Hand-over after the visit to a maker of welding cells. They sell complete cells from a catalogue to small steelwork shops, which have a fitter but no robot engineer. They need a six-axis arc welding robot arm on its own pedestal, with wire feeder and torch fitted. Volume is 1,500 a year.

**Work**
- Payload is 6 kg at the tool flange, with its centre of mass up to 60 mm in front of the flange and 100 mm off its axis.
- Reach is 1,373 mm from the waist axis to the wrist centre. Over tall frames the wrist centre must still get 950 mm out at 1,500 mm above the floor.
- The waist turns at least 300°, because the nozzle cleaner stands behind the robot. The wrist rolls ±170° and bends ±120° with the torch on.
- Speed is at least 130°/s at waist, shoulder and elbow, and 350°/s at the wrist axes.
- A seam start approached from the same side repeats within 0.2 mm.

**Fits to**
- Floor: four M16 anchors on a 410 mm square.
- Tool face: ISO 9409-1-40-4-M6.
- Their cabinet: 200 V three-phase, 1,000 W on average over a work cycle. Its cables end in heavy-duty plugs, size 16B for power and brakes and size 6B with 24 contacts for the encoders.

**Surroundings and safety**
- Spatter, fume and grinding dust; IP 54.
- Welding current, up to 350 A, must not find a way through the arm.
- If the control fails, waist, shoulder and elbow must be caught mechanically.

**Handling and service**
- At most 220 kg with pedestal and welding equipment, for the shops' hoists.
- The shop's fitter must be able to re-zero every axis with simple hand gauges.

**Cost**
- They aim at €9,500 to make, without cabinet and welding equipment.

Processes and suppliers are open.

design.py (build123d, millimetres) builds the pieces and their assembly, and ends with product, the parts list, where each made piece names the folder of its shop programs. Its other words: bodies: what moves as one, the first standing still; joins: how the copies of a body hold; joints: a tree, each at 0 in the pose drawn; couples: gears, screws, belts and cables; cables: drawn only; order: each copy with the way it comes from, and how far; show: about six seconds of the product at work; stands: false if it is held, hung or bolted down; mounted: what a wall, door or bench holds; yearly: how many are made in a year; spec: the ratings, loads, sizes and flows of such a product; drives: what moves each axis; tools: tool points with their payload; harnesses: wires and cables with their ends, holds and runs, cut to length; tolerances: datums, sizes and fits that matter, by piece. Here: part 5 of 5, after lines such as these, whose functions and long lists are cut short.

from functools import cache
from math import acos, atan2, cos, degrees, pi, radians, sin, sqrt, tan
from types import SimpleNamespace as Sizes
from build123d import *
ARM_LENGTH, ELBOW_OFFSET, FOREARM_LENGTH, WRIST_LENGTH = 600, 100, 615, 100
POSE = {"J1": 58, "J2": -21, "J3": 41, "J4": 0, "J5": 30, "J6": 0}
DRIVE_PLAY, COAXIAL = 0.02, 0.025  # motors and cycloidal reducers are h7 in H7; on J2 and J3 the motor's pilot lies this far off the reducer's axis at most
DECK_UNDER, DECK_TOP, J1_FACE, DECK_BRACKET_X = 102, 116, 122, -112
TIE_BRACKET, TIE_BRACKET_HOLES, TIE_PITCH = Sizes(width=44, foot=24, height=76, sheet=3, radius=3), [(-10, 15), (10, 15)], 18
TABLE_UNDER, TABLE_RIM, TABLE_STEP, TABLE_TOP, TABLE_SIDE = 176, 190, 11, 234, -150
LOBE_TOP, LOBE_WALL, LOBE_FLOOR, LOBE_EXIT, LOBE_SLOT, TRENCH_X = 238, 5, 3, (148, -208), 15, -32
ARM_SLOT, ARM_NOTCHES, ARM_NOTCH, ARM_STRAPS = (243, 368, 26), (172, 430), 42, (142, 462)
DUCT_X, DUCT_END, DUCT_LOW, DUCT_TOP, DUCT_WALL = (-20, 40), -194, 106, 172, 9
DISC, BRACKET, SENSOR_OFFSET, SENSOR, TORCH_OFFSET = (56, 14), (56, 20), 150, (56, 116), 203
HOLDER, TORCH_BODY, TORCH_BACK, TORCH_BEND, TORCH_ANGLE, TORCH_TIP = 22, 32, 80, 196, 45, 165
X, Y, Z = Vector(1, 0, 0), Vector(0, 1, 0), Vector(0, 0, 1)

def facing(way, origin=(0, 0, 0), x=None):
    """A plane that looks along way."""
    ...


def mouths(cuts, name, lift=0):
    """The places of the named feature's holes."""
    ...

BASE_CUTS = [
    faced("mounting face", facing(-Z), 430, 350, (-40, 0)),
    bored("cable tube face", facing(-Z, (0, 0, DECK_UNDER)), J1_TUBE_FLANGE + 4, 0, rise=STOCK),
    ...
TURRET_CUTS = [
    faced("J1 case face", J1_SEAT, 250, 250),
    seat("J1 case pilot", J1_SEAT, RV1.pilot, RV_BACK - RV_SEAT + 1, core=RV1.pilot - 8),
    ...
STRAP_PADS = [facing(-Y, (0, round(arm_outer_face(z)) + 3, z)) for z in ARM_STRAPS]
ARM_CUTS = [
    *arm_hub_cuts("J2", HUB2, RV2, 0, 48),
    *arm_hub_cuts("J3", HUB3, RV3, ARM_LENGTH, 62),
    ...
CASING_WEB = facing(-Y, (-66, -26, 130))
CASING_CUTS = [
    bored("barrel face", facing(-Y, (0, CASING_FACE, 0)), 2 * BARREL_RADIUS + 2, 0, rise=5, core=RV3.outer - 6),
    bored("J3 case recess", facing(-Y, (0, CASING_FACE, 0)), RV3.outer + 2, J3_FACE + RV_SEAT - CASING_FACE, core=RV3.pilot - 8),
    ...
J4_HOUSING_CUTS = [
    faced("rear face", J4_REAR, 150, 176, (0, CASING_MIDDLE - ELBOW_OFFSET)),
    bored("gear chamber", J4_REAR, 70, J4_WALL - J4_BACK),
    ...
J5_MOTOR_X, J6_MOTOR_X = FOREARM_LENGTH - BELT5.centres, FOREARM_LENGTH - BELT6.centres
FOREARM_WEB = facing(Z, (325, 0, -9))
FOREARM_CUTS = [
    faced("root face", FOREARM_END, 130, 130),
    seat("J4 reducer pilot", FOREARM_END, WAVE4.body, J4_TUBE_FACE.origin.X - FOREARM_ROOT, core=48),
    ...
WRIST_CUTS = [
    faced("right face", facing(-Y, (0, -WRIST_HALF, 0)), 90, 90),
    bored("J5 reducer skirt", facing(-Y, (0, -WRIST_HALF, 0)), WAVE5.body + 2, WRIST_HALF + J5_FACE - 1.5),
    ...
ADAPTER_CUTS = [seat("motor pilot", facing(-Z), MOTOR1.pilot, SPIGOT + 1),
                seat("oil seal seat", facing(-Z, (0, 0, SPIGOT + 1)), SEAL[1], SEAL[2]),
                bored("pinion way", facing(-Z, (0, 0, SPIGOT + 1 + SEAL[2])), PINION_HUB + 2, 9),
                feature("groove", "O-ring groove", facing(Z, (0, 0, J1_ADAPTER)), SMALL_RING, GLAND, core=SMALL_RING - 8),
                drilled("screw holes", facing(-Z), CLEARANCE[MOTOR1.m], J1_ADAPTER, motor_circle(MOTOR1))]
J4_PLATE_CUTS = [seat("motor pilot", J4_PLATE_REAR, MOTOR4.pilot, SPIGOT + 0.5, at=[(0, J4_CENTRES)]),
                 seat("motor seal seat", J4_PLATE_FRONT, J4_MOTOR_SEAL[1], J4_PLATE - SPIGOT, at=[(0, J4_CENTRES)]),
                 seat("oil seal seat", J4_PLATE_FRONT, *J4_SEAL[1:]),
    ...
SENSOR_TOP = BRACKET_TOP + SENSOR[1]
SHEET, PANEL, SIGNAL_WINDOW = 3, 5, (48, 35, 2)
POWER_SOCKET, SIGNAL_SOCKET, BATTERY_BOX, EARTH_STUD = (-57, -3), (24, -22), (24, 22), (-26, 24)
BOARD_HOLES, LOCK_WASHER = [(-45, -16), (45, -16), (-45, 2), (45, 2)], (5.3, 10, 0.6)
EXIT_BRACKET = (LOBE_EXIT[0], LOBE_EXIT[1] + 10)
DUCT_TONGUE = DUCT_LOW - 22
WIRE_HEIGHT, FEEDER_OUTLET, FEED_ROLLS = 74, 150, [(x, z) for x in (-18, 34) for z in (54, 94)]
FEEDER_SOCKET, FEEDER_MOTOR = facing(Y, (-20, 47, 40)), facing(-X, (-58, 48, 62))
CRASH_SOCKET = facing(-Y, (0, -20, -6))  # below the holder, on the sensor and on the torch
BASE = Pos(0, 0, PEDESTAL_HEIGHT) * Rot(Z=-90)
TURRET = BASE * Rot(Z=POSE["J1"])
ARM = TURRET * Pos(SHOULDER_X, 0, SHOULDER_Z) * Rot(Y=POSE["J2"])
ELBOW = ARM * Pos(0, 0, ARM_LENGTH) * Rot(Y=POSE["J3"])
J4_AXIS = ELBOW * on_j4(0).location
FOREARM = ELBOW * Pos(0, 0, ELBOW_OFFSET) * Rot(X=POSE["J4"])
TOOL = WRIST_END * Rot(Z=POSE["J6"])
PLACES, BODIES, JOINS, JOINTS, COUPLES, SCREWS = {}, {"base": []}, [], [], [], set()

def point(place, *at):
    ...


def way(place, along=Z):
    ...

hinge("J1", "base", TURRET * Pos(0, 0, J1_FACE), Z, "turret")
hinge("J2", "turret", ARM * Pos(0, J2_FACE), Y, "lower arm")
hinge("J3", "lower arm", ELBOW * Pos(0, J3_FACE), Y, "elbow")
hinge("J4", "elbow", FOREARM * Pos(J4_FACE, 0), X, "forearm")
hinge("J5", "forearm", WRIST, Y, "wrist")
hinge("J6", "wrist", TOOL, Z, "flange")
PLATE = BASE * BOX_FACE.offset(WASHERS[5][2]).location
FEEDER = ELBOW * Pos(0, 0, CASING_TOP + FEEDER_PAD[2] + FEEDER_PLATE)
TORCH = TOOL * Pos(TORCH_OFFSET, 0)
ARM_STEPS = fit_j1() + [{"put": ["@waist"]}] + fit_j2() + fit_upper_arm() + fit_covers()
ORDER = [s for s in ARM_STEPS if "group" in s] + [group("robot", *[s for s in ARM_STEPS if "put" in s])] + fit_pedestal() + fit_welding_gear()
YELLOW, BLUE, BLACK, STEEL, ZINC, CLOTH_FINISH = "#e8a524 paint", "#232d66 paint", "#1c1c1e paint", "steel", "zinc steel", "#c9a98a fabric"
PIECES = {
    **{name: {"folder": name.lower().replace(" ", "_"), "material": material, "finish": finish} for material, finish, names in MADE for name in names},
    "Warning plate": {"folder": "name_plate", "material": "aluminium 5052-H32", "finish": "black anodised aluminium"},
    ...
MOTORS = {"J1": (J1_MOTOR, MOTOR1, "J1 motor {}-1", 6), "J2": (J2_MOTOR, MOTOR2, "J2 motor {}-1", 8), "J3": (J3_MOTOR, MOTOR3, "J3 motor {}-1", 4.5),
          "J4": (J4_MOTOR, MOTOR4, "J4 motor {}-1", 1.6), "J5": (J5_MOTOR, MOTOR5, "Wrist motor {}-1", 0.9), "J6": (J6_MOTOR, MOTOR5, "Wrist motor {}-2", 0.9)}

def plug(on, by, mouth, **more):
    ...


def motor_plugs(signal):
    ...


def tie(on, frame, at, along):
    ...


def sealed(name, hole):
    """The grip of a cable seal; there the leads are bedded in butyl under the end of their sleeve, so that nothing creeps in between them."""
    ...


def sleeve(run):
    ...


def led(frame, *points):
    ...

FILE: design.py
def harness(name, signal, ends, runs, **leads):
    """The power and the encoder harness lie side by side from the base to the motors; each is made up on a board, and drawn in with its plugs on."""
    side, r = (-1, 6.3) if signal else (1, 8.5)
    across, hole = side * TIE_PITCH / 2, "signal" if signal else "power"
    holds = {"deck": tie("Tie bracket-2", BASE, (DECK_BRACKET_X, TIE_BRACKET.sheet / 2 + side * (1.3 * r + 2), DECK_UNDER - TIE_BRACKET.height + TIE_PITCH), X),
             "arch": sealed("Guard seal", hole),
             "lobe": tie("Tie bracket-1", TURRET, (LOBE_EXIT[0] + across, EXIT_BRACKET[1] - r - 0.5, TABLE_UNDER + TIE_BRACKET.height - 9), Z),
             "low": tie("Cable strap-1", ARM, (across, STRAP_PADS[0].origin.Y + r + 0.5, ARM_STRAPS[0]), Z),
             "high": tie("Cable strap-2", ARM, (across, STRAP_PADS[1].origin.Y + r + 0.5, ARM_STRAPS[1]), Z),
             "duct": tie("Duct cover-1", ELBOW, (sum(DUCT_X) / 2 + across, DUCT_END + r + 0.5, DUCT_TONGUE + 9), Z),
             "bulkhead": sealed("Duct seal", hole),
             "grommet": sealed("Grommet", hole),
             **({} if signal else {"feeder grommet": sealed("Grommet", "feeder")}),
             "elbow": tie("Elbow casing-1", ELBOW * CASING_WEB.location, (-4.5, side * 10, r + 3.5), -X),
             "forearm": tie("Forearm-1", FOREARM * FOREARM_WEB.location, (0, -side * 10, 9.5), X)}
    # Through J1 and J4 the leads lie loose and greased in liners and guard, so that each twists by itself: 170 degrees in 310 mm and 190 in 410 mm along the axis
    twisted = [["deck", (458, 463), *led(BASE, (-70, across, 30), (-25, across, 20), (0, across, 50), (0, across, 230)), "arch"],
               ["elbow", (590, 600), *led(ELBOW, (-138, -20, 115 + across), (-115, 14, 90 + across), (-80, -side * 4, 100)), *led(J4_AXIS, (-side * 4, 0, 60), (-side * 4, 0, 190)), "forearm"]]
    sleeved = [["arch", (610, 560), *led(TURRET, (-across - 8, -25, 412), (TRENCH_X - across, -66, 395), (TRENCH_X - across, -88, 330), (TRENCH_X - across, -122, 225), (TRENCH_X - across, -175, 196),
                                         (30, -215 - across, 192), (100, -207 - across, 190)), "lobe"],
               ["lobe", (445, 440), *led(ARM, (across, -216, 0)), "low"],
               ["low", (326, 326), *led(ARM, (across, -196, 240), (across, -184, 370)), "high"],
               # Across J3 the power bundle bows away from the hub and the encoder bundle toward it, so that both keep slack and pass each other
               ["high", (250, 232), *led(ARM, (across, -198 - 22 * side, ARM_LENGTH)), "duct"],
               ["duct", (95, 95), "bulkhead"],
               ["bulkhead", (150, 150), *led(ELBOW, (10 + across, -80, 142)), "elbow"]]
    branches = [["arch", (240, 200), "J1"], ["arch", (235, 235), "J2"],
                ["elbow", (155, 160), *led(ELBOW, (-122, -10, 128 + across)), "grommet"],
                ["grommet", (195, 215), *led(ELBOW, (-140, 130 - across, 60)), "J3"],
                ["elbow", (220, 260), *led(ELBOW, (-130, -5, 135 + across), (-85, 25, 135 + side * 5)), "J4"],
                ["forearm", (140, 150), *led(FOREARM, (380, -27, -side * 22), (J6_MOTOR_X, -27, -side * 24)), "J5"],
                ["forearm", (80, 64), "J6"]]
    cut = lambda run: [run[0], run[1][signal], *run[2:]]
    return {"name": name, "after": "@forearm", "ends": ends | motor_plugs(signal), "holds": holds,
            "runs": runs + [cut(run) for run in twisted] + [sleeve(cut(run)) for run in sleeved] + [cut(run) if signal else sleeve(cut(run)) for run in branches], **leads}


def socket_pins():
    """Modules a to c each have three 40 A and four 10 A contacts, for a main and a wrist axis; module d has the 24 V circuits."""
    rows = {module: [(9 * k - 9, 3) for k in range(3)] + [(6 * k - 9, -4) for k in range(4)] for module in "abc"} | {"d": [(4.5 * (k % 6) - 11.25, 4.5 * (k // 6) - 4.5) for k in range(17)]}
    pins = {f"{module}{k}": (x, y + 14.6 * (row - 1.5)) for row, module in enumerate(rows) for k, (x, y) in enumerate(rows[module], 1)} | {"PE1": (0, 34), "PE2": (0, -34)}
    return {name: point(PLATE * Pos(*POWER_SOCKET), *at, PANEL - 14) for name, at in pins.items()}


def power_wires():
    """Fine-stranded single wires, which bear the twist of J1: six to a motor, four to the feeder, and the earths of base and plate."""
    rows, low_voltage = [("PE", "socket.PE1", "earth.1", 2.5, "green-yellow", 0), ("PE", "socket.PE2", "base earth 1.1", 2.5, "green-yellow", 0)], []
    for k, ((joint, (*_, amps)), mm2) in enumerate(zip(MOTORS.items(), (1.5, 2.5, 1.5, 0.5, 0.25, 0.25))):
        module, wrist = f"socket.{'abc'[k % 3]}", k >= 3
        rows += [(f"{joint}_{phase}", f"{module}{pin + 3 * wrist}", f"{joint}.{pin}", mm2, colour, amps) for pin, (phase, colour) in enumerate(zip("UVW", ("black", "brown", "grey")), 1)]
        rows.append(("PE", f"{module}7" if wrist else f"base earth {k + 2}.1", f"{joint}.4", mm2, "green-yellow", 0))
        low_voltage += [(f"{joint}_BRAKE", f"{joint}.5", 0.25, "red", 0.5), (f"{joint}_BRAKE_RETURN", f"{joint}.6", 0.25, "blue", 0.5)]
    low_voltage += [("FEED_A", "feeder.1", 0.75, "red", 3.3), ("FEED_B", "feeder.2", 0.75, "black", 3.3), ("CRASH_A", "feeder.3", 0.25, "white", 0.02), ("CRASH_B", "feeder.4", 0.25, "violet", 0.02)]
    rows += [(net, f"socket.d{pin}", *rest) for pin, (net, *rest) in enumerate(low_voltage, 1)]
    return [[net, start, end, f"{mm2} mm2 {colour} flex", amps] for net, start, end, mm2, colour, amps in rows]


ENCODER_CORES = (("+5V", "red"), ("GND", "black"), ("SD{}_A", "green"), ("SD{}_B", "yellow"), ("VBAT", "pink"), ("GND", "grey"), ("SHIELD", "screen"))
BOARD_PLUGS = {"arm plug": "J2", "wrist plug": "J3"}  # of 22 and 24 ways, for three encoders each
SIGNAL_CABLES = [{"kind": "3x2x0.14 screened PTFE torsion cable", "d": 3.8, "from": list(BOARD_PLUGS)[k // 3], "to": joint,
                  "cores": [[net.format(k + 1), str(len(ENCODER_CORES) * (k % 3) + pin), str(pin), colour, 0.1] for pin, (net, colour) in enumerate(ENCODER_CORES, 1)]}
                 for k, joint in enumerate(MOTORS)]
BASE_EARTHS = {f"base earth {k}": {"on": f"Earth screw-{k}", "by": "ring M5", "at": point(BASE * at), "out": way(BASE, -X), "row": way(BASE, -Z)}
               for k, at in enumerate(mouths(BASE_CUTS, "earth threads", LOCK_WASHER[2]), 1)}

HARNESSES = [
    harness("Power", False,
            {"socket": plug("Power socket-1", "ferrule", PLATE * facing(-Z, (*POWER_SOCKET, PANEL - 14), Y).location, after="@connectors", pins=socket_pins()),
             "earth": {"on": "Earth stud-1", "by": "ring M5", "at": point(PLATE, *EARTH_STUD, -LOCK_WASHER[2]), "out": way(PLATE, -Y), "row": way(PLATE, -Z)},
             "feeder": plug("Feeder frame-1", "M12 4", FEEDER * FEEDER_SOCKET.location), **BASE_EARTHS},
            [["socket", 200, *led(BASE, (-180, 50, 70), (-170, 0, 80), (-165, -20, 55)), "deck"], ["earth", 65, "socket"], *[[end, length, "deck"] for end, length in zip(BASE_EARTHS, (90, 110, 125, 135))],
             sleeve(["elbow", 155, *led(ELBOW, (-118, -10, 142)), "feeder grommet"]), sleeve(["feeder grommet", 210, *led(ELBOW, (-70, 135, 190)), "feeder"])],
            wires=power_wires()),
    harness("Encoders", True, {end: {"board": "Encoder board-1", "ref": ref} for end, ref in BOARD_PLUGS.items()}, [[end, 180, "deck"] for end in BOARD_PLUGS], cables=SIGNAL_CABLES),
    {"name": "Battery", "after": "Encoder board-1",
     "ends": {"box": plug("Battery box-1", "JST XH 2", PLATE * facing(-Z, (*BATTERY_BOX, PANEL - 8)).location), "board": {"board": "Encoder board-1", "ref": "J8"}},
     "runs": [["box", 80, "board"]], "wires": [["CELL", "box.1", "board.1", "AWG24 red", 0.01], ["GND", "box.2", "board.2", "AWG24 black", 0.01]]},
    # The sensor's contact goes on to the feeder on the two control wires in the torch's conduit
    {"name": "Collision sensor", "runs": [["sensor", 88, "torch"]],
     "ends": {end: plug(copy, "M5 3", TOOL * Pos(x, 0, SENSOR_TOP) * CRASH_SOCKET.location) for end, copy, x in (("sensor", "Collision sensor-1", SENSOR_OFFSET), ("torch", "Torch body-1", TORCH_OFFSET))},
     "cables": [{"kind": "2x0.14 silicone cable", "d": 3.5, "from": "sensor", "to": "torch", "cores": [["CRASH_A", "1", "1", "white", 0.02], ["CRASH_B", "3", "3", "violet", 0.02]]}]},
]

# The torch's conduit is 1220 long and stands in a high loop, which gives what the wrist takes: 950 at J5 = 90, 910 at J4 = 180
# Rows are a straight length and the bend after it, upward; the top of the loop hangs from a spring balancer, which belongs to the cell
CONDUIT, CONDUIT_BEND, CONDUIT_LOOP = 38, 120, [(0, 50), (0, 50), (80, 0), *[(0, -45)] * 4, (105, 0), (0, 51)]


def conduit_way():
    places = [FEEDER * Pos(FEEDER_OUTLET, 0, WIRE_HEIGHT)]
    for straight, bend in CONDUIT_LOOP:
        centre = CONDUIT_BEND if bend > 0 else -CONDUIT_BEND
        places.append(places[-1] * Pos(straight, 0, centre) * Rot(Y=-bend) * Pos(0, 0, -centre))
    return [["elbow", point(place), way(place, X)] for place in places] + [["flange", point(TORCH, 0, 0, TORCH_BACK), way(TORCH)]]


# Joint, motor, its copy, rated and peak torque at the joint, speed
DRIVES = [("J1", "J1", 1, 330, 950, 150), ("J2", "J2", 1, 500, 1450, 160), ("J3", "J3", 1, 245, 610, 170),
          ("J4", "J4", 1, 36, 98, 400), ("J5", "Wrist", 1, 16, 34, 400), ("J6", "Wrist", 2, 7.8, 23, 520)]

# The work cycle: down to a straight seam of 600, along it, up, round to where the nozzle is cleaned, and back
SEAM = [(11, 28, -15, 21, 2, -40), (5, 24, -10, 12, -1, -21), (0, 22, -8, 0, -2, 0), (-5, 24, -10, -12, -1, 21), (-11, 28, -15, -21, 2, 40)]
CYCLE = [((11, 12, -24, 17, 25, -35), 0.6), *[(angles, 0.45) for angles in SEAM], ((-14, 10, -30, -17, 30, 35), 0.4), ((-160, -10, -35, -60, 50, 90), 1.5), ((0,) * 6, 1.6)]
HOUSINGS = {"Base": BASE_CUTS, "Turret": TURRET_CUTS, "Lower arm": ARM_CUTS, "Elbow casing": CASING_CUTS, "J4 motor plate": J4_PLATE_CUTS,
            "J4 housing": J4_HOUSING_CUTS, "Forearm": FOREARM_CUTS, "Wrist housing": WRIST_CUTS, "J1 motor adapter": ADAPTER_CUTS}


def seat_tolerances(cuts, joint=None):
    """A casting that carries both the reducer and the motor of a joint is measured from the reducer's seat."""
    seats = {cut.name: cut for cut in cuts if cut.kind == "seat"}
    features = [{"at": point(at), "d": cut.size, "size": "JS8" if cut.size > 100 and "carrier" in name else "H7", "ra": 1.6, **({"position": 2 * COAXIAL} if name == f"{joint} motor pilot" else {})}
                for name, cut in seats.items() for at in mouths([cut], name, -1)]
    pilot = seats.get(f"{joint} case pilot")
    datums = {"datums": [point(pilot.on.location, pilot.size / 2 + 2, 0, 0), point(pilot.on.location, pilot.size / 2, 0, -4)]} if pilot else {}
    return {"general": "ISO 2768-mK", **datums, "features": features}


product = {
    "name": "Six-axis arc welding robot arm",
    "yearly": 1500,
    "pieces": PIECES,
    "bodies": BODIES,
    "joins": JOINS,
    "joints": JOINTS,
    "couples": COUPLES,
    "drives": [{"joint": joint, "by": [f"{motor} motor stator-{k}", f"{motor} motor rotor-{k}"], "rated": rated, "peak": peak, "speed": speed, "brake": True, **({"with": "J5"} if joint == "J6" else {})}
               for joint, motor, k, rated, peak, speed in DRIVES],
    "tools": [{"on": "Tool flange-1", "at": point(TOOL), "payload_kg": 6}],
    "harnesses": HARNESSES,
    "cables": [{"d": CONDUIT, "finish": CLOTH_FINISH, "through": conduit_way()}],
    "order": ORDER,
    "show": [{"move": dict(zip(POSE, angles)), "seconds": seconds, "steady": angles in SEAM[1:]} for angles, seconds in CYCLE],
    "tolerances": {piece: seat_tolerances(cuts, {"Turret": "J2", "Elbow casing": "J3"}.get(piece)) for piece, cuts in HOUSINGS.items()},
    "stands": False,
    "mounted": ["Pedestal foot-1"],
    # 138 kg of arm; the pedestal's 44 kg and 8 kg of welding equipment are estimates
    # IP 54 also takes liquid gasket on both faces of the J4 motor plate; it is not drawn
    "spec": {"grams": 190000, "volts": 200, "watts": 1000, "ip": 54, "mates": [["Tool flange-1", "PCD 40"]]},
}
